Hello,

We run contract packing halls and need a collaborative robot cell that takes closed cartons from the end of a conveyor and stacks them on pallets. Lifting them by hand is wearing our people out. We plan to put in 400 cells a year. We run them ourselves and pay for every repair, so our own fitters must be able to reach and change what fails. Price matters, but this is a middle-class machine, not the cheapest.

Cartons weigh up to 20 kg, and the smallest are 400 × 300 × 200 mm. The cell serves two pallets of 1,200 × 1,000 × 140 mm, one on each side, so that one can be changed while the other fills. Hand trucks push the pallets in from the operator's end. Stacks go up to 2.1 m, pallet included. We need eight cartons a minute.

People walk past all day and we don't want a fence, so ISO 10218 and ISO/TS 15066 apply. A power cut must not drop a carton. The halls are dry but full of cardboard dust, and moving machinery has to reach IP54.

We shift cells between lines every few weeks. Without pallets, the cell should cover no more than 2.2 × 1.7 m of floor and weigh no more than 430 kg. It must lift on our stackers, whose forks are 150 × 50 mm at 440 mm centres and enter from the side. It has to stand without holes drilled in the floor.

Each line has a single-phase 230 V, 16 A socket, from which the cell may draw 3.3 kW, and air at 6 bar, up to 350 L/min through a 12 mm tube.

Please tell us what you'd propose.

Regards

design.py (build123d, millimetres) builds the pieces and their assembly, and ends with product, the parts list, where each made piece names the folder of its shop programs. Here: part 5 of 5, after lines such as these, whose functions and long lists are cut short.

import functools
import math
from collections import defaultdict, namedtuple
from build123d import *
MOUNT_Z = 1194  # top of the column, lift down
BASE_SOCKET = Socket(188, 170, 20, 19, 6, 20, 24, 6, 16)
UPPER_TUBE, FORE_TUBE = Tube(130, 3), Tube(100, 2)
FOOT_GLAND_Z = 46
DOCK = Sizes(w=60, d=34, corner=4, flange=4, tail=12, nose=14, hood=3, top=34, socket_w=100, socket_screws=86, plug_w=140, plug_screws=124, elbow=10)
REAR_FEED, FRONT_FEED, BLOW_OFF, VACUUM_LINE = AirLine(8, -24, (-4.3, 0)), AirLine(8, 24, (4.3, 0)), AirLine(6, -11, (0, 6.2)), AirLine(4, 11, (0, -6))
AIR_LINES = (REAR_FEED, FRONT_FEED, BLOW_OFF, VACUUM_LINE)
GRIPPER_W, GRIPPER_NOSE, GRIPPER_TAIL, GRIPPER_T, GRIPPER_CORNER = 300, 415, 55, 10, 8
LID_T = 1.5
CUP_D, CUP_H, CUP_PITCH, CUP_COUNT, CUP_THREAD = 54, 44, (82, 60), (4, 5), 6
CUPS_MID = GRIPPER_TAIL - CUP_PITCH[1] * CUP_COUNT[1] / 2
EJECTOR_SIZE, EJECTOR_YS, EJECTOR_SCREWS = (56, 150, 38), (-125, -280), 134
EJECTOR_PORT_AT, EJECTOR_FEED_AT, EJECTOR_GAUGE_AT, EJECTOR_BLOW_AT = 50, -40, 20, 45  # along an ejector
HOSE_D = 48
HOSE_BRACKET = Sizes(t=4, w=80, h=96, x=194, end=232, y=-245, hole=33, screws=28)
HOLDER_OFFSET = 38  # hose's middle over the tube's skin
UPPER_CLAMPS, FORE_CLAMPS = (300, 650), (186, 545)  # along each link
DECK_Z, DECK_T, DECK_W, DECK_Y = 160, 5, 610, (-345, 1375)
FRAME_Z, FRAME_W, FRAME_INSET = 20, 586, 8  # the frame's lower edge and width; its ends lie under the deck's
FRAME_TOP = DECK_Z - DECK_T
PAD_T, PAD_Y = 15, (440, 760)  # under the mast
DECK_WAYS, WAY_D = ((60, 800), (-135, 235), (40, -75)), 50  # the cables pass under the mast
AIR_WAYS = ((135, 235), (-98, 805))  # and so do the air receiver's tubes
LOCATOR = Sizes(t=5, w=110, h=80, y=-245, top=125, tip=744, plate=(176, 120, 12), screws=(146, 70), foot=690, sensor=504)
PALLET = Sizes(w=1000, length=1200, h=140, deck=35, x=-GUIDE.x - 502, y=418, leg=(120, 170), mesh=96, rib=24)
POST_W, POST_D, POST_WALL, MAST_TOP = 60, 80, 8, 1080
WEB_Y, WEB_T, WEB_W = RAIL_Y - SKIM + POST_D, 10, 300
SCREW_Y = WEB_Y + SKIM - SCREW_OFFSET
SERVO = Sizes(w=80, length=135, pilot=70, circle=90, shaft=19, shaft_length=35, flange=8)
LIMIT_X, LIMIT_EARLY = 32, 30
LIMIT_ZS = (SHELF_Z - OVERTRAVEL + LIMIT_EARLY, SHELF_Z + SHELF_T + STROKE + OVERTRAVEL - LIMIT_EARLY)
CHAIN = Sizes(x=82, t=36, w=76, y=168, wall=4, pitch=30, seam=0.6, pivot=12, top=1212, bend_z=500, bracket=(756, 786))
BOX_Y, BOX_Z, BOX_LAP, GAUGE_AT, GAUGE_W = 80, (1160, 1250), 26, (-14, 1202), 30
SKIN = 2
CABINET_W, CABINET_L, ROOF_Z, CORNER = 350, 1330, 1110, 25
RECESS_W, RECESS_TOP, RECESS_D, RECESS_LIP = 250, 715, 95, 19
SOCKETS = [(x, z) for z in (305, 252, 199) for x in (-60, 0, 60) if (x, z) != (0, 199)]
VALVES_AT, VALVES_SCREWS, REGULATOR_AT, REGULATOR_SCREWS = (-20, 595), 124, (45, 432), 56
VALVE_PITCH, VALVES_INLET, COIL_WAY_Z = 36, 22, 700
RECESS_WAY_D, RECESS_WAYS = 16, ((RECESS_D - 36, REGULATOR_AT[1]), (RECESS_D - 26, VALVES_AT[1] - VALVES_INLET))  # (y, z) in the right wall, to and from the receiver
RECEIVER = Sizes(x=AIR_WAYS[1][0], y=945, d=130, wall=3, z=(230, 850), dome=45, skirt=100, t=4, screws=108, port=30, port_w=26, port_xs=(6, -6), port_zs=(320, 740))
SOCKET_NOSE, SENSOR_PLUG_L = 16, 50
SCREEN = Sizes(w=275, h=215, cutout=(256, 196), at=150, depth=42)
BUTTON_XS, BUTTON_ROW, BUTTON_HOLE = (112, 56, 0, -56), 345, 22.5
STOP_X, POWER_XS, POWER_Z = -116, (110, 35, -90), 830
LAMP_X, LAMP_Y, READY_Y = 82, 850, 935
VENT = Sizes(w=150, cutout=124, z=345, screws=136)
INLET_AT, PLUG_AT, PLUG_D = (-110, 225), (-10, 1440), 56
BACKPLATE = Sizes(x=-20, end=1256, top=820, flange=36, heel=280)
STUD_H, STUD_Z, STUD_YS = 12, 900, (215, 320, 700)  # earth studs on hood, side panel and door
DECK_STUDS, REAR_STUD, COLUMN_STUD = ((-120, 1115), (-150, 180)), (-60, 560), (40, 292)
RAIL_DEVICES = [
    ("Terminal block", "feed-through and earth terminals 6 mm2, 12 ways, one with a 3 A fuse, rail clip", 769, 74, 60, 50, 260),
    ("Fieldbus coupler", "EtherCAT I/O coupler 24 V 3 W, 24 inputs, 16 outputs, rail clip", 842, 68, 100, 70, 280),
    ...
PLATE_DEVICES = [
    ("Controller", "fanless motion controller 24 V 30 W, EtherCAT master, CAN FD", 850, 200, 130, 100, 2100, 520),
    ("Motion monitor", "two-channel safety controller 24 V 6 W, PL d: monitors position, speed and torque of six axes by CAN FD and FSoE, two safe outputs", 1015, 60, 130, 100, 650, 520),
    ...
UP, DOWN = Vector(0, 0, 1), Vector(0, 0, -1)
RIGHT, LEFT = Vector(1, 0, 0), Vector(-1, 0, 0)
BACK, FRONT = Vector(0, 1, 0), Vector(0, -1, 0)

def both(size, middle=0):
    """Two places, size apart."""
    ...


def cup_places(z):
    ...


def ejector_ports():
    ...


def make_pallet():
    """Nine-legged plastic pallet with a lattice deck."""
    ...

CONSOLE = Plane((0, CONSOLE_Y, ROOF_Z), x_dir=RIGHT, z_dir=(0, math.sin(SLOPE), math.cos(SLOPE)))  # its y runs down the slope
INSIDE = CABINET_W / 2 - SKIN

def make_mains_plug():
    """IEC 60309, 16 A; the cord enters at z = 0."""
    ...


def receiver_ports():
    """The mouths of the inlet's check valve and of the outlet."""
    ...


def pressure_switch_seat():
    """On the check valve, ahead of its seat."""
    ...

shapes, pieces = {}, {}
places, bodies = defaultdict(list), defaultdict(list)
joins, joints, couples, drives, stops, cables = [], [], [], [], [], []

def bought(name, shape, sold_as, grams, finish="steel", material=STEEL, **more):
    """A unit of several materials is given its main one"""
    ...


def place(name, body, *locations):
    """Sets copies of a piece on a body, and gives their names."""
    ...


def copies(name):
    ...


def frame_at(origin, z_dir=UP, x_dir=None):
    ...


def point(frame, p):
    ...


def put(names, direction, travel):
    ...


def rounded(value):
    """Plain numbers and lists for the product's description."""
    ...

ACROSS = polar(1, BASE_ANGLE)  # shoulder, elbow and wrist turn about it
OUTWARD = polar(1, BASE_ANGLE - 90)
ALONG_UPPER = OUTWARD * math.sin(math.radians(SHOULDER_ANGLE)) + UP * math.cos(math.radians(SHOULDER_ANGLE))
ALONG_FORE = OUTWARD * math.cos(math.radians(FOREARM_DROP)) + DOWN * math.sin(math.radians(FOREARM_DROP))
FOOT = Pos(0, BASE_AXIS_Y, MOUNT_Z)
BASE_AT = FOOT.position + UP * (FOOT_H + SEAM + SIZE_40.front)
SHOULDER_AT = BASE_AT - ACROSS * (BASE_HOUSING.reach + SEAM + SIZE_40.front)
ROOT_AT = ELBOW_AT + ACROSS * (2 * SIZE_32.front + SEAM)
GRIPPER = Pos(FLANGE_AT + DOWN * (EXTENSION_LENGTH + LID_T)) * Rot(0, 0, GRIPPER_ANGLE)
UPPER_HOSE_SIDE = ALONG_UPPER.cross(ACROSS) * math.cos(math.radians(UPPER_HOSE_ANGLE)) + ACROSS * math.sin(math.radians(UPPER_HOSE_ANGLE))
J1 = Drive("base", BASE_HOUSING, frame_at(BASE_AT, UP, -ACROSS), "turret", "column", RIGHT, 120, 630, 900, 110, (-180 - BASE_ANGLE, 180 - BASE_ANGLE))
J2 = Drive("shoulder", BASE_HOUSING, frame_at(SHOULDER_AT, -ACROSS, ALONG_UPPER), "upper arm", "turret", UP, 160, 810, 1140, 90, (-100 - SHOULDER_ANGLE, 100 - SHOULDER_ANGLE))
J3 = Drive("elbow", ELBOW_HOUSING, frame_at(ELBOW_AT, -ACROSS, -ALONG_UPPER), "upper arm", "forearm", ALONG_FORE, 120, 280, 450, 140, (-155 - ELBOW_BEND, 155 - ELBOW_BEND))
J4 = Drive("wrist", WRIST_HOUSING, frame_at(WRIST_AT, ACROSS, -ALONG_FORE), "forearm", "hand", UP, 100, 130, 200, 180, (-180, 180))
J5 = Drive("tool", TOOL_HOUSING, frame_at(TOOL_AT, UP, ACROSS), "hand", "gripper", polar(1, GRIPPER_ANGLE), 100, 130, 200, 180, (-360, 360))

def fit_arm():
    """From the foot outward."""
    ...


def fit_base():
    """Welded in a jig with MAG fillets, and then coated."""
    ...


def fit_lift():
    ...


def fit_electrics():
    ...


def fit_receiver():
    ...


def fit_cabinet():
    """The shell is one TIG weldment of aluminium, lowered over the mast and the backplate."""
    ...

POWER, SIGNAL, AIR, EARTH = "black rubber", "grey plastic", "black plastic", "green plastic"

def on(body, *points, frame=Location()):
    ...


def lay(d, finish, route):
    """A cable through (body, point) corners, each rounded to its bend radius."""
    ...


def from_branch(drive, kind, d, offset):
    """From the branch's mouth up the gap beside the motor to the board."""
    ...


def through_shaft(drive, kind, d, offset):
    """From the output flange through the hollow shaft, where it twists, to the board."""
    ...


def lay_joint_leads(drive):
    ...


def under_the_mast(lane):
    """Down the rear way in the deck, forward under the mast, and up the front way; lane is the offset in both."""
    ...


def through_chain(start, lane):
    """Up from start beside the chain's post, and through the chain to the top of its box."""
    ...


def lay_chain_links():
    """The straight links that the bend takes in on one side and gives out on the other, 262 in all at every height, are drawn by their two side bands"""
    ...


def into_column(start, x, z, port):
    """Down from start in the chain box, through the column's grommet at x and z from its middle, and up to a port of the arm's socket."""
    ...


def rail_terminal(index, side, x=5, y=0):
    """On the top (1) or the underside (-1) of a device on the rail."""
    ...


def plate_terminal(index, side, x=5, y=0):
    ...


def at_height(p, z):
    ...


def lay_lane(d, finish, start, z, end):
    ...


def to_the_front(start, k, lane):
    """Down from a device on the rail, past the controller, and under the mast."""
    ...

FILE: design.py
def lay_cabinet_cables():
    terminals, coupler, relay, brake_relay, contactor_1, contactor_2, precharge, supply_24, mains_filter, breaker, dc_breaker = range(len(RAIL_DEVICES))
    controller, monitor, lift_drive, supply_48, shunt, precharge_resistor, resistor = range(len(PLATE_DEVICES))
    rail, plate, top, upper, lower = rail_terminal, plate_terminal, 850, 640, 400
    inlet, isolator = Vector(INLET_AT[0], CABINET_L - 25, INLET_AT[1]), Vector(POWER_XS[2], CABINET_L - 55, POWER_Z)
    lay(8, POWER, on("frame", inlet, inlet + FRONT * 58, isolator + FRONT * 28, isolator))
    mouth, plug = inlet + BACK * 51, Vector(*PLUG_AT, PLUG_D / 2)
    lay(10, POWER, on("frame", mouth, (mouth.X, plug.Y, mouth.Z), (mouth.X, plug.Y, plug.Z), plug))
    lay_lane(8, POWER, isolator + Vector(0, 12, 11), 872, rail(breaker, 1))
    lay_lane(8, POWER, rail(breaker, -1), upper, rail(mains_filter, -1))
    lay_lane(6, POWER, rail(mains_filter, 1), top, rail(supply_24, 1, 20))
    lay(8, POWER, on("frame", rail(mains_filter, -1, 10, 14), plate(supply_48, 1, 10, 77)))
    lay_lane(6, POWER, rail(mains_filter, -1, 22, -12), upper, plate(lift_drive, 1, 60))
    lay(8, POWER, on("frame", plate(supply_48, 1, 4, 142), rail(dc_breaker, -1, 4)))
    lay_lane(8, POWER, rail(dc_breaker, -1, 24), upper - 14, rail(contactor_2, -1, 24))
    lay_lane(8, POWER, rail(contactor_2, 1, 30, 4), top - 20, rail(contactor_1, 1, 30, -4))
    lay_lane(8, POWER, rail(contactor_1, -1, 20, -2), lower, plate(shunt, 1, 20, 30))
    lay_lane(4, POWER, rail(contactor_2, 1, 14, 4), top - 40, rail(precharge, 1, 14))
    lay_lane(4, POWER, rail(precharge, -1, -11), lower - 15, plate(precharge_resistor, 1, -11))
    lay_lane(4, POWER, plate(precharge_resistor, -1, -11), 205, plate(shunt, -1, -11, 40))
    lay_lane(5, SIGNAL, rail(supply_24, 1, 50), top + 16, rail(terminals, 1, 6, -16))
    for end, x, y in ((rail(coupler, -1), 5, 26), (rail(relay, -1, -6), -6, 14), (plate(controller, 1, 30), 10, 2), (plate(lift_drive, 1, 20, -18), -8, -10), (plate(monitor, 1, 4, -14), 2, -17)):
        lay_lane(4, SIGNAL, rail(terminals, -1, x, y), upper + 1.5 * y, end)
    for end, x in ((rail(contactor_1, -1, 36, -10), 36), (rail(contactor_2, -1, 42), 46), (plate(lift_drive, 1, 90, -14), 54), (rail(precharge, -1, 30), 30), (plate(monitor, 1, 41), 41)):
        lay_lane(4, SIGNAL, rail(relay, -1, x), upper + x - 30, end)
    lay_lane(4, SIGNAL, rail(relay, 1, -8, 4), top - 36, rail(brake_relay, 1, -8))
    lay_lane(4, SIGNAL, plate(lift_drive, 1, 76, -22), upper - 22, rail(brake_relay, -1, 52))
    lay_lane(5, SIGNAL, plate(controller, 1, 66, 50), upper - 20, rail(coupler, -1, 22, 20))
    lay_lane(5, SIGNAL, plate(controller, -1, 50, 60), lower + 16, plate(monitor, -1, 50, -15))
    lay_lane(5, SIGNAL, plate(monitor, -1, 50, 15), lower + 16, plate(lift_drive, -1, 50))
    lay_lane(6, POWER, plate(lift_drive, -1, -10, 20), lower, plate(resistor, -1, -10, -12))
    lay_lane(4, POWER, plate(supply_48, 1, 14, -138), upper + 12, rail(terminals, -1, 10, -22))
    lay_lane(5, SIGNAL, rail(relay, 1, 20, -12), top - 16, rail(terminals, 1, 10, 24))
    lay_lane(4, SIGNAL, rail(relay, 1, 6, 12), top - 30, rail(coupler, 1, 24, -14))
    lay_lane(4, SIGNAL, plate(controller, 1, -6, -90), upper, rail(terminals, -1, -6, -30))

    # earth wires, 4 mm2
    earth = lambda y: rail(terminals, 1, -8, y)
    start = inlet + LEFT * 6
    lay(4, EARTH, on("frame", start, start + FRONT * 30, (start.X, start.Y - 30, top + 44), at_height(earth(-20), top + 44), earth(-20)))
    lay_lane(4, EARTH, earth(-26), top + 30, Vector(*DECK_STUDS[0], DECK_Z + STUD_H))
    stud = Vector(REAR_STUD[0], CABINET_L - SKIN - STUD_H, REAR_STUD[1])
    lay(4, EARTH, on("frame", earth(-14), at_height(earth(-14), top + 22), (stud.X, stud.Y - 20, top + 22), stud + FRONT * 20, stud))
    for side, door in ((-1, "left door"), (1, "right door")):
        hood, sheet, leaf = [Vector(side * (INSIDE - STUD_H), y, STUD_Z) for y in STUD_YS]
        inward, start = LEFT * side, earth(-31 + 2 * side)
        lay(4, EARTH, on("frame", hood, hood + inward * 16, (hood + sheet) / 2 + inward * 16 + DOWN * 110, sheet + inward * 16, sheet))
        lay(4, EARTH, on("frame", start, at_height(start, STUD_Z + 10), (side * 60, leaf.Y, STUD_Z - 30), (side * 90, leaf.Y, STUD_Z - 260)) + on(door, leaf + inward * 22, leaf))
    start, stud = Vector(*DECK_STUDS[1], DECK_Z + STUD_H), Vector(*COLUMN_STUD, MOUNT_Z + STUD_H)
    lay(4, EARTH, on("frame", start) + through_chain(start, 15) + on("column", (stud.X, stud.Y - 50, BOX_Z[1] - 12), at_height(stud, BOX_Z[1] - 12), stud))

    # console, rear wall and roof
    inward = -CONSOLE.z_dir
    for k, x in enumerate((*BUTTON_XS, STOP_X)):
        start, end = CONSOLE.from_local_coords((x, BUTTON_ROW, -45)), rail(relay, 1, 20 + 8 * k, 12) if x in (BUTTON_XS[0], BUTTON_XS[-1], STOP_X) else rail(coupler, 1, -8 + 8 * k, 26)
        turn = start + inward * 18
        lay(3.5, SIGNAL, on("frame", start, turn, at_height(end, turn.Z), end))
    for k, x in enumerate(POWER_XS[:2]):
        start, end = Vector(x, CABINET_L - 45, POWER_Z), rail(coupler, 1, 16 - 12 * k, 10)
        lay(3.5, SIGNAL, on("frame", start, start + FRONT * 50, at_height(end, POWER_Z), end))
    for x in both(2 * LAMP_X):
        lay_lane(3.5, SIGNAL, Vector(x, LAMP_Y, ROOF_Z - 20), 930, rail(coupler, 1, 10 + x / 8, -4))
        lay_lane(3.5, SIGNAL, Vector(x, READY_Y, ROOF_Z - 30), 945, rail(coupler, 1, 10 + x / 8, 3))
    start, end = CONSOLE.from_local_coords((104, SCREEN.at, -SCREEN.depth)), plate(controller, 1, 72, -70)
    lay(6, SIGNAL, on("frame", start, start + inward * 40, (104, end.Y, 900), (104, end.Y, upper), at_height(end, upper - 26), end))
    start, end = Vector(-VENT.cutout / 2 + 0.5, CABINET_L - 40, VENT.z), rail(terminals, 1, -8, 10)
    lay(4, SIGNAL, on("frame", start, start + LEFT * 14, (start.X - 14, BACKPLATE.end - 60, 500), (start.X - 14, BACKPLATE.end - 60, top + 12), at_height(end, top + 12), end))
    start, end = pressure_switch_seat() + UP * 55, rail(coupler, 1, -12, 18)
    beside = start + RIGHT * 30
    lay(3.5, SIGNAL, on("frame", start, start + UP * 30, beside + UP * 120, at_height(beside, top - 10), at_height(end, top - 10), end))

    # lift
    for d, z, x, y, end in ((7, 1030, 112, 14, plate(lift_drive, 1, 112, 10)), (6, 1000, 124, -14, plate(lift_drive, 1, 124, 10)), (4, 1015, 102, 0, rail(brake_relay, -1, 20))):
        start, over = Vector(SERVO.w / 2, SCREW_Y + y, z), MAST_TOP + 14
        lay(d, "orange plastic" if d == 7 else SIGNAL, on("frame", start, start + RIGHT * 30, (70, start.Y, over), (70, WEB_Y + 40, over), (x, 760 + y, over), (x, 760 + y, upper + y), at_height(end, upper + y), end))
    for k, z in enumerate(LIMIT_ZS):
        start, end = Vector(LIMIT_X, WEB_Y + WEB_T + 30, z), plate(lift_drive, 1, 104, -20 + 8 * k)
        turn = start + BACK * (20 - 7 * k)
        lay(3.5, SIGNAL, on("frame", start, turn, at_height(turn, upper + 30), (end.X, turn.Y, upper + 30), at_height(end, upper + 30), end))

    # through the base to the front: valves, sockets, left pallet sensor, vacuum switch
    from_coupler = lambda k, lane: to_the_front(rail(coupler, -1, 26, -28 + 6 * k), k, lane)
    for side, k, lane in ((-1, 0, (-12, -9)), (0, 6, (-8, -4)), (1, 7, (-6, 3))):
        route, through = from_coupler(k, lane), Vector(VALVES_AT[0] + 3.4 * side, RECESS_D, COIL_WAY_Z)
        end, riser = Vector(VALVES_AT[0] + VALVE_PITCH * side, RECESS_D - 41, VALVES_AT[1] + 90), Vector(-70 + 4 * side, RECESS_D + 16, 420)
        lay(3, SIGNAL, route + on("frame", at_height(route[-1][1], 340), (-140, riser.Y, 360 + 4 * side), riser, at_height(riser, COIL_WAY_Z), through + BACK * 16, through + FRONT * 16, at_height(end, COIL_WAY_Z), end))
    sockets = [Vector(x, RECESS_D + 14, z) for x, z in SOCKETS]
    for route, ends in ((to_the_front(rail(relay, -1, 50, -14), 5, (2, -3)), sockets[:2]), (from_coupler(1, (0, -15)), [sockets[k] for k in (3, 4, 2, 5, 7, 6)])):
        lay(4, SIGNAL, route + on("frame", at_height(route[-1][1], ends[0].Z), ends[0] + BACK * 111, ends[0]))
        for start, end in zip(ends, ends[1:]):
            lay(3, SIGNAL, on("frame", start, start + BACK * 12, end + BACK * 12, end))
    route = from_coupler(2, (-15, 2))
    end = Vector(GAUGE_AT[0], BOX_Y + 16, GAUGE_AT[1])
    lay(4, SIGNAL, route + through_chain(route[-1][1], -24) + on("column", (end.X, CHAIN.y - 24, BOX_Z[1] - 12), at_height(Vector(end.X, CHAIN.y - 24), end.Z), end))
    c = LOCATOR
    for side in (-1, 1):
        sensor = Vector(side * c.sensor, c.y - c.w / 2 + 30, c.top - c.h / 2 - 8 - 11)
        floor = [(side * (FRAME_W / 2 - 60), sensor.Y, 8), at_height(sensor, 8), sensor]
        if side < 0:
            lay(4, SIGNAL, from_coupler(3, (12, -10))[:-1] + on("frame", (-200, 330, 125), (-200, 140, 125), (-200, -20, 8), *floor))
        else:
            plug, (x, y) = Vector(SOCKETS[-1][0], RECESS_D - SOCKET_NOSE - SENSOR_PLUG_L, SOCKETS[-1][1]), DECK_WAYS[2]
            lay(6, POWER, on("frame", plug, plug + FRONT * 20, (x, y, 186), (x, y, 100), *floor))


def lay_arm_cables():
    sideways, shunt = UP.cross(ACROSS), [device[0] for device in PLATE_DEVICES].index("Brake shunt")
    for kind, side, lane, in_chain in (("plus", 1, (-4, 12), 26), ("minus", -1, (4, 12), 21), ("bus", 0, (15, 4), 2)):
        size = lambda drive: drive.housing.size.power_d if side else drive.housing.size.bus_d
        # the two power cores lie side by side, and the control cable across from them
        apart = lambda drive, toward, along: toward * (size(drive) / 2 + 0.5) + toward.cross(along) * side * (size(drive) / 2 + 0.2) if side else -toward * size(drive) / 2
        finish = POWER if side else SIGNAL
        feed = on("frame", plate_terminal(shunt, -1, DECK_WAYS[0][0] + lane[0], lane[1])) + under_the_mast(lane) if side else to_the_front(rail_terminal(0, -1, 12, -4), 4, lane)
        offset, feed = apart(J1, BACK, UP), feed + through_chain(feed[-1][1], in_chain)
        lay(size(J1), finish, feed + into_column(feed[-1][1], 3 * side, 4 if side else -4, offset))
        lay(size(J1), finish, on("column", FOOT.position + offset + UP * DOCK.top) + through_shaft(J1, kind, size(J1), offset))
        offset = apart(J2, -sideways, ACROSS)
        lay(size(J2), finish, from_branch(J1, kind, size(J2), offset)[::-1] + through_shaft(J2, kind, size(J2), offset))
        offset = apart(J3, ALONG_UPPER.cross(ACROSS), ALONG_UPPER)
        lay(size(J3), finish, from_branch(J2, kind, size(J3), offset)[::-1] + from_branch(J3, kind, size(J3), offset))
        in_shaft, offset = [apart(J4, ALONG_FORE.cross(ACROSS), along) for along in (ACROSS, ALONG_FORE)]
        corner = ROOT_AT + in_shaft + ACROSS * offset.dot(ACROSS)
        lay(size(J4), finish, through_shaft(J3, kind, size(J4), in_shaft)[::-1] + [("forearm", corner)] + from_branch(J4, kind, size(J4), offset))
        offset = apart(J5, sideways, ACROSS)
        lay(size(J5), finish, through_shaft(J4, kind, size(J5), offset)[::-1] + from_branch(J5, kind, size(J5), offset))
    for drive in (J1, J2, J3, J4, J5):
        lay_joint_leads(drive)


def lay_air_lines():
    # regulator > receiver > valves, under the mast
    (front_x, front_y), rear_y, under = AIR_WAYS[0], AIR_WAYS[1][1], FRAME_TOP - PAD_T - 6
    ends = Vector(REGULATOR_AT[0] + 28, *RECESS_WAYS[0]), Vector(VALVES_AT[0] + VALVES_SCREWS / 2 - 7, RECESS_D - 14, RECESS_WAYS[1][1])
    for end, (y, z), lane, port in zip(ends, RECESS_WAYS, RECEIVER.port_xs, receiver_ports()):
        lay(10, AIR, on("frame", end, end + RIGHT * 12, (RECESS_W / 2 - 25, y, z), (INSIDE - 11, y, z), (front_x + lane, front_y, z), (front_x + lane, front_y, under), (port.X, rear_y, under), (port.X, rear_y, port.Z), port))

    # valves and vacuum switch > arm socket; plug > hose
    for line, (x, z), lane, in_grommet in ((REAR_FEED, (-6, 8), -15, (-12, 0)), (FRONT_FEED, (6, 8), -6, (12, 0)), (BLOW_OFF, (14, -4), 9, (0, 12.5))):
        start = Vector(VALVES_AT[0] + x, RECESS_D, VALVES_AT[1] + z)
        route = on("frame", start, start + BACK * 25)
        route += through_chain(route[-1][1], lane)
        lay(line.d, AIR, route + into_column(route[-1][1], *in_grommet, RIGHT * line.dock))
    start = Vector(GAUGE_AT[0], BOX_Y + 16, GAUGE_AT[1] - 8)
    lay(VACUUM_LINE.d, AIR, on("column", start, start + BACK * 14) + into_column(start + BACK * 40, 0, -13, RIGHT * VACUUM_LINE.dock))
    gland = FOOT.position + Vector(0, BASE_SOCKET.d / 2, FOOT_GLAND_Z)
    for line in AIR_LINES:
        start, end = FOOT.position + Vector(line.dock, DOCK.elbow, FOOT_GLAND_Z), gland + Vector(line.gland[0], 12, line.gland[1])
        lay(line.d, AIR, on("column", start, start + BACK * 10, end + FRONT * 42, end))

    # hose > ejectors
    b = HOSE_BRACKET
    ejector_port = lambda y: Vector(EJECTOR_SIZE[0] / 2 + 12, y, LID_T + EJECTOR_SIZE[2] / 2)
    for line, side, y in zip((REAR_FEED, FRONT_FEED), (-1, 1), EJECTOR_YS):
        x, port = b.x, ejector_port(y + EJECTOR_FEED_AT)
        drop, back = Vector(x, b.y + 6 * side, b.h + 10), b.y + (90 if side < 0 else -110)
        lay(line.d, AIR, on("gripper", drop, at_height(drop, 40), (x + 40, drop.Y + 30, -120 + 8 * side), (x + 10, back, -90), (x - 20, back, port.Z), (port.X + 40, port.Y, port.Z), port, frame=GRIPPER))
    for line, x, at, rise in ((VACUUM_LINE, 8, EJECTOR_GAUGE_AT, 0), (BLOW_OFF, -8, EJECTOR_BLOW_AT, 25)):
        drop, port = Vector(b.x + x, b.y, b.h + 10), ejector_port(EJECTOR_YS[0] + at)
        lay(line.d, AIR, on("gripper", drop, at_height(drop, port.Z + rise), (drop.X, port.Y, port.Z + rise), port + RIGHT * 30, port, frame=GRIPPER))

    # the corrugated hose: a loop round the shoulder, one over the elbow, and an arc to the gripper. While it is fitted, the controller keeps the tool within half a turn each way.
    near = lambda across, outward, up: BASE_AT + ACROSS * across + OUTWARD * outward + UP * up
    above = ALONG_FORE.cross(ACROSS)
    holders = [("upper arm", SHOULDER_AT + ALONG_UPPER * at + UPPER_HOSE_SIDE * (UPPER_TUBE.d / 2 + HOLDER_OFFSET), ALONG_UPPER) for at in UPPER_CLAMPS]
    holders += [("forearm", ROOT_AT + ALONG_FORE * at + above * (FORE_TUBE.d / 2 + HOLDER_OFFSET), ALONG_FORE) for at in FORE_CLAMPS]
    held = [[[body, p + heading * k, heading] for k in (-16, 16)] for body, p, heading in holders]
    end = point(GRIPPER, (b.x, b.y, b.h + 13))
    free = lambda body, p, heading: [[body, Vector(p), Vector(heading).normalized()]]
    cables.append({"d": HOSE_D, "finish": "#2b3133 plastic", "through": [
        ["column", gland + BACK * 13, BACK], ["column", gland + BACK * 42, BACK],
        *free("column", near(112, -285, -20), (-0.15, 0, 1)), *free("column", near(-10, -215, 185), (-0.55, -0.75, 0.4)), *held[0], *held[1],
        *free("upper arm", ROOT_AT - ACROSS * 20 - OUTWARD * 10 + UP * 126, ACROSS * 0.3 + OUTWARD), *held[2], *held[3],
        *free("forearm", end + Vector(-72, 150, 330), (-0.4, -0.9, -0.22)), *free("gripper", end + Vector(-88, 8, 190), (0.25, -0.2, -1)),
        ["gripper", end + UP * 29, DOWN], ["gripper", end, DOWN]]})


def lay_out():
    """Places every copy, lays the cables, and gives the order of assembly."""
    order = fit_base() + fit_lift() + fit_electrics() + fit_receiver() + fit_cabinet() + fit_arm()
    pallet = place(bought("Pallet", make_pallet(), "nine-legged plastic pallet 1200 x 1000", 8000, "#1a6fb3 plastic", "HDPE", prop=True), "frame", Pos(PALLET.x, PALLET.y))
    plug = place(bought("Mains plug", make_mains_plug(), "mains plug IEC 60309 230 V 16 A, 2P+E, on its cord", 130, "blue plastic", "PA6"), "frame", frame_at((*PLUG_AT, PLUG_D / 2), RIGHT))
    lay_cabinet_cables()
    lay_arm_cables()
    lay_air_lines()
    lay_chain_links()
    return order + [put(plug, UP, 100), put(pallet, LEFT, 100)]


if __name__ == "__main__":
    order = lay_out()
    assembly = Compound(children=[
        *copies("Frame side"),  # Frame side
        *copies("Frame end"),  # Frame end
        *copies("Fork tube"),  # Fork tube
        *copies("Mast pad"),  # Mast pad
        *copies("Deck"),  # Deck
        *copies("Earth stud"),  # Earth stud
        *copies("Foot bracket"),  # Foot bracket
        *copies("Foot pad"),  # Foot pad
        *copies("Cap screw M10x20"),  # Cap screw M10x20
        *copies("Locator plate"),  # Locator plate
        *copies("Pallet locator"),  # Pallet locator
        *copies("Levelling foot"),  # Levelling foot
        *copies("Nut M16"),  # Nut M16
        *copies("Pallet sensor"),  # Pallet sensor
        *copies("Lock nut M18"),  # Lock nut M18
        *copies("Cap screw M8x20"),  # Cap screw M8x20
        *copies("Guide rail"),  # Guide rail
        *copies("Guide arm"),  # Guide arm
        *copies("Cap screw M8x12"),  # Cap screw M8x12
        *copies("Grommet 50"),  # Grommet 50
        *copies("Mast sole"),  # Mast sole
        *copies("Mast post"),  # Mast post
        *copies("Mast web"),  # Mast web
        *copies("Cap screw M12x40"),  # Cap screw M12x40
        *copies("Rail"),  # Rail
        *copies("Guide block"),  # Guide block
        *copies("Cap screw M6x20"),  # Cap screw M6x20
        *copies("Ball screw"),  # Ball screw
        *copies("Ball nut"),  # Ball nut
        *copies("Nut shelf"),  # Nut shelf
        *copies("Cap screw M8x25"),  # Cap screw M8x25
        *copies("Floating bearing block"),  # Floating bearing block
        *copies("Floating bearing ring"),  # Floating bearing ring
        *copies("Buffer"),  # Buffer
        *copies("Fixed bearing block"),  # Fixed bearing block
        *copies("Fixed bearing ring"),  # Fixed bearing ring
        *copies("Lock nut M25"),  # Lock nut M25
        *copies("Coupling"),  # Coupling
        *copies("Dowel 8x16"),  # Dowel 8x16
        *copies("Block shim"),  # Block shim
        *copies("Cap screw M10x80"),  # Cap screw M10x80
        *copies("Lift servo"),  # Lift servo
        *copies("Lift servo shaft"),  # Lift servo shaft
        *copies("Limit switch"),  # Limit switch
        *copies("Column"),  # Column
        *copies("Arm mount"),  # Arm mount
        *copies("Carriage plate"),  # Carriage plate
        *copies("Grommet 40"),  # Grommet 40
        *copies("Cap screw M8x30"),  # Cap screw M8x30
        *copies("Chain post"),  # Chain post
        *copies("Chain trough"),  # Chain trough
        *copies("Cable chain fixed run"),  # Cable chain fixed run
        *copies("Cable chain bend"),  # Cable chain bend
        *copies("Cable chain moving run"),  # Cable chain moving run
        *copies("Cap screw M6x12"),  # Cap screw M6x12
        *copies("Cap screw M5x16"),  # Cap screw M5x16
        *copies("Backplate"),  # Backplate
        *copies("DIN rail"),  # DIN rail
        *copies("Button screw M5x10"),  # Button screw M5x10
        *copies("Nut M5"),  # Nut M5
        *copies("Terminal block"),  # Terminal block
        *copies("Fieldbus coupler"),  # Fieldbus coupler
        *copies("Safety relay"),  # Safety relay
        *copies("Brake relay"),  # Brake relay
        *copies("Contactor"),  # Contactor
        *copies("Precharge relay"),  # Precharge relay
        *copies("Control supply"),  # Control supply
        *copies("Mains filter"),  # Mains filter
        *copies("Circuit breaker"),  # Circuit breaker
        *copies("DC breaker"),  # DC breaker
        *copies("Cap screw M6x10"),  # Cap screw M6x10
        *copies("Controller"),  # Controller
        *copies("Motion monitor"),  # Motion monitor
        *copies("Lift drive"),  # Lift drive
        *copies("Drive supply"),  # Drive supply
        *copies("Brake shunt"),  # Brake shunt
        *copies("Precharge resistor"),  # Precharge resistor
        *copies("Lift resistor"),  # Lift resistor
        *copies("Air receiver"),  # Air receiver
        *copies("Pressure switch"),  # Pressure switch
        *copies("Plinth"),  # Plinth
        *copies("Hood"),  # Hood
        *copies("Cabinet side"),  # Cabinet side
        *copies("Door rebate"),  # Door rebate
        *copies("Lap strip"),  # Lap strip
        *copies("Roof"),  # Roof
        *copies("Clinch nut M4"),  # Clinch nut M4
        *copies("Sheet earth stud"),  # Sheet earth stud
        *copies("Air recess"),  # Air recess
        *copies("Recess lid"),  # Recess lid
        *copies("Valve block"),  # Valve block
        *copies("Valve coil"),  # Valve coil
        *copies("Silencer"),  # Silencer
        *copies("Filter regulator"),  # Filter regulator
        *copies("Push-in fitting"),  # Push-in fitting
        *copies("Slide valve"),  # Slide valve
        *copies("Inlet elbow"),  # Inlet elbow
        *copies("Grommet 16"),  # Grommet 16
        *copies("Signal socket"),  # Signal socket
        *copies("Lock nut M16"),  # Lock nut M16
        *copies("Sensor plug"),  # Sensor plug
        *copies("Button screw M4x10"),  # Button screw M4x10
        *copies("Button screw M4x8"),  # Button screw M4x8
        *copies("Roof baffle"),  # Roof baffle
        *copies("Rating plate"),  # Rating plate
        *copies("Flange nut M5"),  # Flange nut M5
        *copies("Touch screen"),  # Touch screen
        *copies("Filter fan"),  # Filter fan
        *copies("Side panel"),  # Side panel
        *copies("Green button"),  # Green button
        *copies("Lock nut M22"),  # Lock nut M22
        *copies("Red button"),  # Red button
        *copies("Emergency stop"),  # Emergency stop
        *copies("Isolator"),  # Isolator
        *copies("Mains inlet"),  # Mains inlet
        *copies("Signal tower"),  # Signal tower
        *copies("Beacon"),  # Beacon
        *copies("Pallet button"),  # Pallet button
        *copies("Button screw M5x8"),  # Button screw M5x8
        *copies("Chain box"),  # Chain box
        *copies("Chain box lid"),  # Chain box lid
        *copies("Vacuum switch"),  # Vacuum switch
        *copies("Door"),  # Door
        *copies("Door stiffener"),  # Door stiffener
        *copies("Hinge cabinet leaf"),  # Hinge cabinet leaf
        *copies("Hinge door leaf"),  # Hinge door leaf
        *copies("Latch"),  # Latch
        *copies("Latch lever"),  # Latch lever
        *copies("Latch tongue"),  # Latch tongue
        *copies("Countersunk screw M4x12"),  # Countersunk screw M4x12
        *copies("Dowel 8x24"),  # Dowel 8x24
        *copies("Arm foot"),  # Arm foot
        *copies("Hose start fitting"),  # Hose start fitting
        *copies("Arm socket"),  # Arm socket
        *copies("Arm connector"),  # Arm connector
        *copies("Button screw M4x12"),  # Button screw M4x12
        *copies("Cap screw M12x35"),  # Cap screw M12x35
        *copies("Motor casing 40"),  # Motor casing 40
        *copies("Stator 40"),  # Stator 40
        *copies("Rotor shaft 40"),  # Rotor shaft 40
        *copies("Rotor 40"),  # Rotor 40
        *copies("Bearing 6909 inner ring"),  # Bearing 6909 inner ring
        *copies("Bearing 6909 outer ring"),  # Bearing 6909 outer ring
        *copies("Bearing 6908 inner ring"),  # Bearing 6908 inner ring
        *copies("Bearing 6908 outer ring"),  # Bearing 6908 outer ring
        *copies("Wave spring 40"),  # Wave spring 40
        *copies("Rear plate 40"),  # Rear plate 40
        *copies("Retainer 40"),  # Retainer 40
        *copies("Lip seal 45x55x4"),  # Lip seal 45x55x4
        *copies("Lip seal 22x28x4"),  # Lip seal 22x28x4
        *copies("Brake magnet 40"),  # Brake magnet 40
        *copies("Brake disc 40"),  # Brake disc 40
        *copies("Motor code ring 40"),  # Motor code ring 40
        *copies("Flexspline 45 R120"),  # Flexspline 45 R120
        *copies("Circular spline 45 R120"),  # Circular spline 45 R120
        *copies("Wave generator 45 R120"),  # Wave generator 45 R120
        *copies("Dowel 4x10"),  # Dowel 4x10
        *copies("Dowel 5x55"),  # Dowel 5x55
        *copies("Cap screw M4x20"),  # Cap screw M4x20
        *copies("Cap screw M4x16"),  # Cap screw M4x16
        *copies("Cap screw M4x25"),  # Cap screw M4x25
        *copies("Set screw M3x5"),  # Set screw M3x5
        *copies("Pillar M4x40"),  # Pillar M4x40
        *copies("Cap screw M3x20"),  # Cap screw M3x20
        *copies("Base housing"),  # Base housing
        *copies("Lip seal 170x190x10"),  # Lip seal 170x190x10
        *copies("Output flange 40"),  # Output flange 40
        *copies("Output tube 40"),  # Output tube 40
        *copies("Dowel 3x8"),  # Dowel 3x8
        *copies("Cap screw M3x14"),  # Cap screw M3x14
        *copies("Cable sleeve 18"),  # Cable sleeve 18
        *copies("Dowel 6x16"),  # Dowel 6x16
        *copies("Output code ring 40"),  # Output code ring 40
        *copies("Bearing 6704 inner ring"),  # Bearing 6704 inner ring
        *copies("Bearing 6704 outer ring"),  # Bearing 6704 outer ring
        *copies("Carrier large"),  # Carrier large
        *copies("Read head large"),  # Read head large
        *copies("Thermal pad large"),  # Thermal pad large
        *copies("Drive board large"),  # Drive board large
        *copies("Cap screw M6x55"),  # Cap screw M6x55
        *copies("Cap screw M6x25"),  # Cap screw M6x25
        *copies("Cap screw M3x10"),  # Cap screw M3x10
        *copies("Pillar M4x6"),  # Pillar M4x6
        *copies("Pillar M4x33"),  # Pillar M4x33
        *copies("Cap gasket 40"),  # Cap gasket 40
        *copies("Cap 40"),  # Cap 40
        *copies("Sealing screw M4x10"),  # Sealing screw M4x10
        *copies("Flexspline 45 R160"),  # Flexspline 45 R160
        *copies("Circular spline 45 R160"),  # Circular spline 45 R160
        *copies("Wave generator 45 R160"),  # Wave generator 45 R160
        *copies("Motor casing 32"),  # Motor casing 32
        *copies("Stator 32"),  # Stator 32
        *copies("Rotor shaft 32"),  # Rotor shaft 32
        *copies("Rotor 32"),  # Rotor 32
        *copies("Bearing 6907 inner ring"),  # Bearing 6907 inner ring
        *copies("Bearing 6907 outer ring"),  # Bearing 6907 outer ring
        *copies("Wave spring 32"),  # Wave spring 32
        *copies("Rear plate 32"),  # Rear plate 32
        *copies("Retainer 32"),  # Retainer 32
        *copies("Lip seal 40x50x4"),  # Lip seal 40x50x4
        *copies("Brake magnet 32"),  # Brake magnet 32
        *copies("Brake disc 32"),  # Brake disc 32
        *copies("Motor code ring 32"),  # Motor code ring 32
        *copies("Flexspline 32 R120"),  # Flexspline 32 R120
        *copies("Circular spline 32 R120"),  # Circular spline 32 R120
        *copies("Wave generator 32 R120"),  # Wave generator 32 R120
        *copies("Cap screw M3x12"),  # Cap screw M3x12
        *copies("Cap screw M3x25"),  # Cap screw M3x25
        *copies("Elbow housing"),  # Elbow housing
        *copies("Lip seal 130x150x10"),  # Lip seal 130x150x10
        *copies("Output flange 32"),  # Output flange 32
        *copies("Output tube 32"),  # Output tube 32
        *copies("Output code ring 32"),  # Output code ring 32
        *copies("Cap screw M5x45"),  # Cap screw M5x45
        *copies("Cap screw M5x20"),  # Cap screw M5x20
        *copies("Pillar M4x37"),  # Pillar M4x37
        *copies("Cap gasket 32"),  # Cap gasket 32
        *copies("Cap 32"),  # Cap 32
        *copies("Motor casing 25"),  # Motor casing 25
        *copies("Stator 25"),  # Stator 25
        *copies("Rotor shaft 25"),  # Rotor shaft 25
        *copies("Rotor 25"),  # Rotor 25
        *copies("Bearing 6806 inner ring"),  # Bearing 6806 inner ring
        *copies("Bearing 6806 outer ring"),  # Bearing 6806 outer ring
        *copies("Bearing 6805 inner ring"),  # Bearing 6805 inner ring
        *copies("Bearing 6805 outer ring"),  # Bearing 6805 outer ring
        *copies("Wave spring 25"),  # Wave spring 25
        *copies("Rear plate 25"),  # Rear plate 25
        *copies("Retainer 25"),  # Retainer 25
        *copies("Lip seal 30x37x4"),  # Lip seal 30x37x4
        *copies("Lip seal 16x22x3"),  # Lip seal 16x22x3
        *copies("Brake magnet 25"),  # Brake magnet 25
        *copies("Brake disc 25"),  # Brake disc 25
        *copies("Motor code ring 25"),  # Motor code ring 25
        *copies("Flexspline 25 R100"),  # Flexspline 25 R100
        *copies("Circular spline 25 R100"),  # Circular spline 25 R100
        *copies("Wave generator 25 R100"),  # Wave generator 25 R100
        *copies("Dowel 4x50"),  # Dowel 4x50
        *copies("Cap screw M3x16"),  # Cap screw M3x16
        *copies("Pillar M3x38"),  # Pillar M3x38
        *copies("Wrist housing"),  # Wrist housing
        *copies("Lip seal 92x112x8"),  # Lip seal 92x112x8
        *copies("Output flange 25"),  # Output flange 25
        *copies("Output tube 25"),  # Output tube 25
        *copies("Cap screw M3x8"),  # Cap screw M3x8
        *copies("Cable sleeve 12"),  # Cable sleeve 12
        *copies("Dowel 4x12"),  # Dowel 4x12
        *copies("Output code ring 25"),  # Output code ring 25
        *copies("Bearing 6702 inner ring"),  # Bearing 6702 inner ring
        *copies("Bearing 6702 outer ring"),  # Bearing 6702 outer ring
        *copies("Carrier small"),  # Carrier small
        *copies("Read head small"),  # Read head small
        *copies("Thermal pad small"),  # Thermal pad small
        *copies("Drive board small"),  # Drive board small
        *copies("Cap screw M4x40"),  # Cap screw M4x40
        *copies("Pillar M3x6"),  # Pillar M3x6
        *copies("Pillar M3x21"),  # Pillar M3x21
        *copies("Cap gasket 25"),  # Cap gasket 25
        *copies("Cap 25"),  # Cap 25
        *copies("Sealing screw M3x8"),  # Sealing screw M3x8
        *copies("Tool housing"),  # Tool housing
        *copies("Tool flange"),  # Tool flange
        *copies("Countersunk screw M6x20"),  # Countersunk screw M6x20
        *copies("Sealing band 188"),  # Sealing band 188
        *copies("Upper arm tube"),  # Upper arm tube
        *copies("Band clamp 130"),  # Band clamp 130
        *copies("Hose holder 130"),  # Hose holder 130
        *copies("Shoulder collar"),  # Shoulder collar
        *copies("Dowel 6x8"),  # Dowel 6x8
        *copies("Elbow collar"),  # Elbow collar
        *copies("Countersunk screw M5x20"),  # Countersunk screw M5x20
        *copies("Sealing band 150"),  # Sealing band 150
        *copies("Forearm root"),  # Forearm root
        *copies("Forearm tube"),  # Forearm tube
        *copies("Band clamp 100"),  # Band clamp 100
        *copies("Hose holder 100"),  # Hose holder 100
        *copies("Forearm collar"),  # Forearm collar
        *copies("Wrist collar"),  # Wrist collar
        *copies("Sealing band 168"),  # Sealing band 168
        *copies("Countersunk screw M4x16"),  # Countersunk screw M4x16
        *copies("Sealing band 104"),  # Sealing band 104

        *copies("Sealing band 116"),  # Sealing band 116
        *copies("Extension flange"),  # Extension flange
        *copies("Extension foot"),  # Extension foot
        *copies("Extension tube"),  # Extension tube
        *copies("Gripper plate"),  # Gripper plate
        *copies("Gripper lid"),  # Gripper lid
        *copies("Ejector"),  # Ejector
        *copies("Hose bracket"),  # Hose bracket
        *copies("Hose end fitting"),  # Hose end fitting
        *copies("Lock nut M32"),  # Lock nut M32
        *copies("Suction cup"),  # Suction cup
        *copies("Button screw M5x12"),  # Button screw M5x12
        *copies("Cap screw M6x30"),  # Cap screw M6x30
        *copies("Pallet"),  # Pallet
        *copies("Mains plug"),  # Mains plug
    ])
    product = rounded({
        "name": "Collaborative palletizing cell",
        "yearly": 400,
        "pieces": pieces, "bodies": bodies, "joins": joins, "joints": joints, "couples": couples, "drives": drives, "stops": stops, "cables": cables, "order": order,
        # the carton hangs under the middle of the cups
        "tools": [{"on": "Gripper plate-1", "at": point(GRIPPER, (0, CUPS_MID, -GRIPPER_T - CUP_H)), "payload_kg": 20}],
        "show": [
            {"move": {"lift": 0, "base": 0, "shoulder": 22, "elbow": 2, "wrist": -24, "tool": 0}, "seconds": 0.8},
            {"move": {"lift": 150, "base": -50, "shoulder": 12, "elbow": -6, "wrist": -6, "tool": 20}, "seconds": 1},
            {"move": {"lift": 0, "base": -90, "shoulder": 68, "elbow": -24, "wrist": -44, "tool": 13}, "seconds": 1.5},
            {"move": {"lift": 250, "base": -10, "shoulder": 8, "elbow": -6, "wrist": -2, "tool": 0}, "seconds": 1.6},
            {"move": {"lift": 500, "base": 95, "shoulder": 10, "elbow": -36, "wrist": 26, "tool": -170}, "seconds": 1.6},
            {"move": {"lift": 0, "base": 0, "shoulder": 0, "elbow": 0, "wrist": 0, "tool": 0}, "seconds": 2}],
        "carries": [{"on": ["Gripper plate-1"], "newtons": 200}],
        "spec": {"grams": 430000, "volts": 230, "watts": 3300,
                 # the vacuum's way, from the farthest cup through the channels to an ejector
                 "flows": [{"of": "air", "bar": 0.8, "in": point(GRIPPER, cup_places(-GRIPPER_T - 4)[-1]), "out": point(GRIPPER, (0, ejector_ports()[0], LID_T + 4)), "bore": 2.5}]},
    })
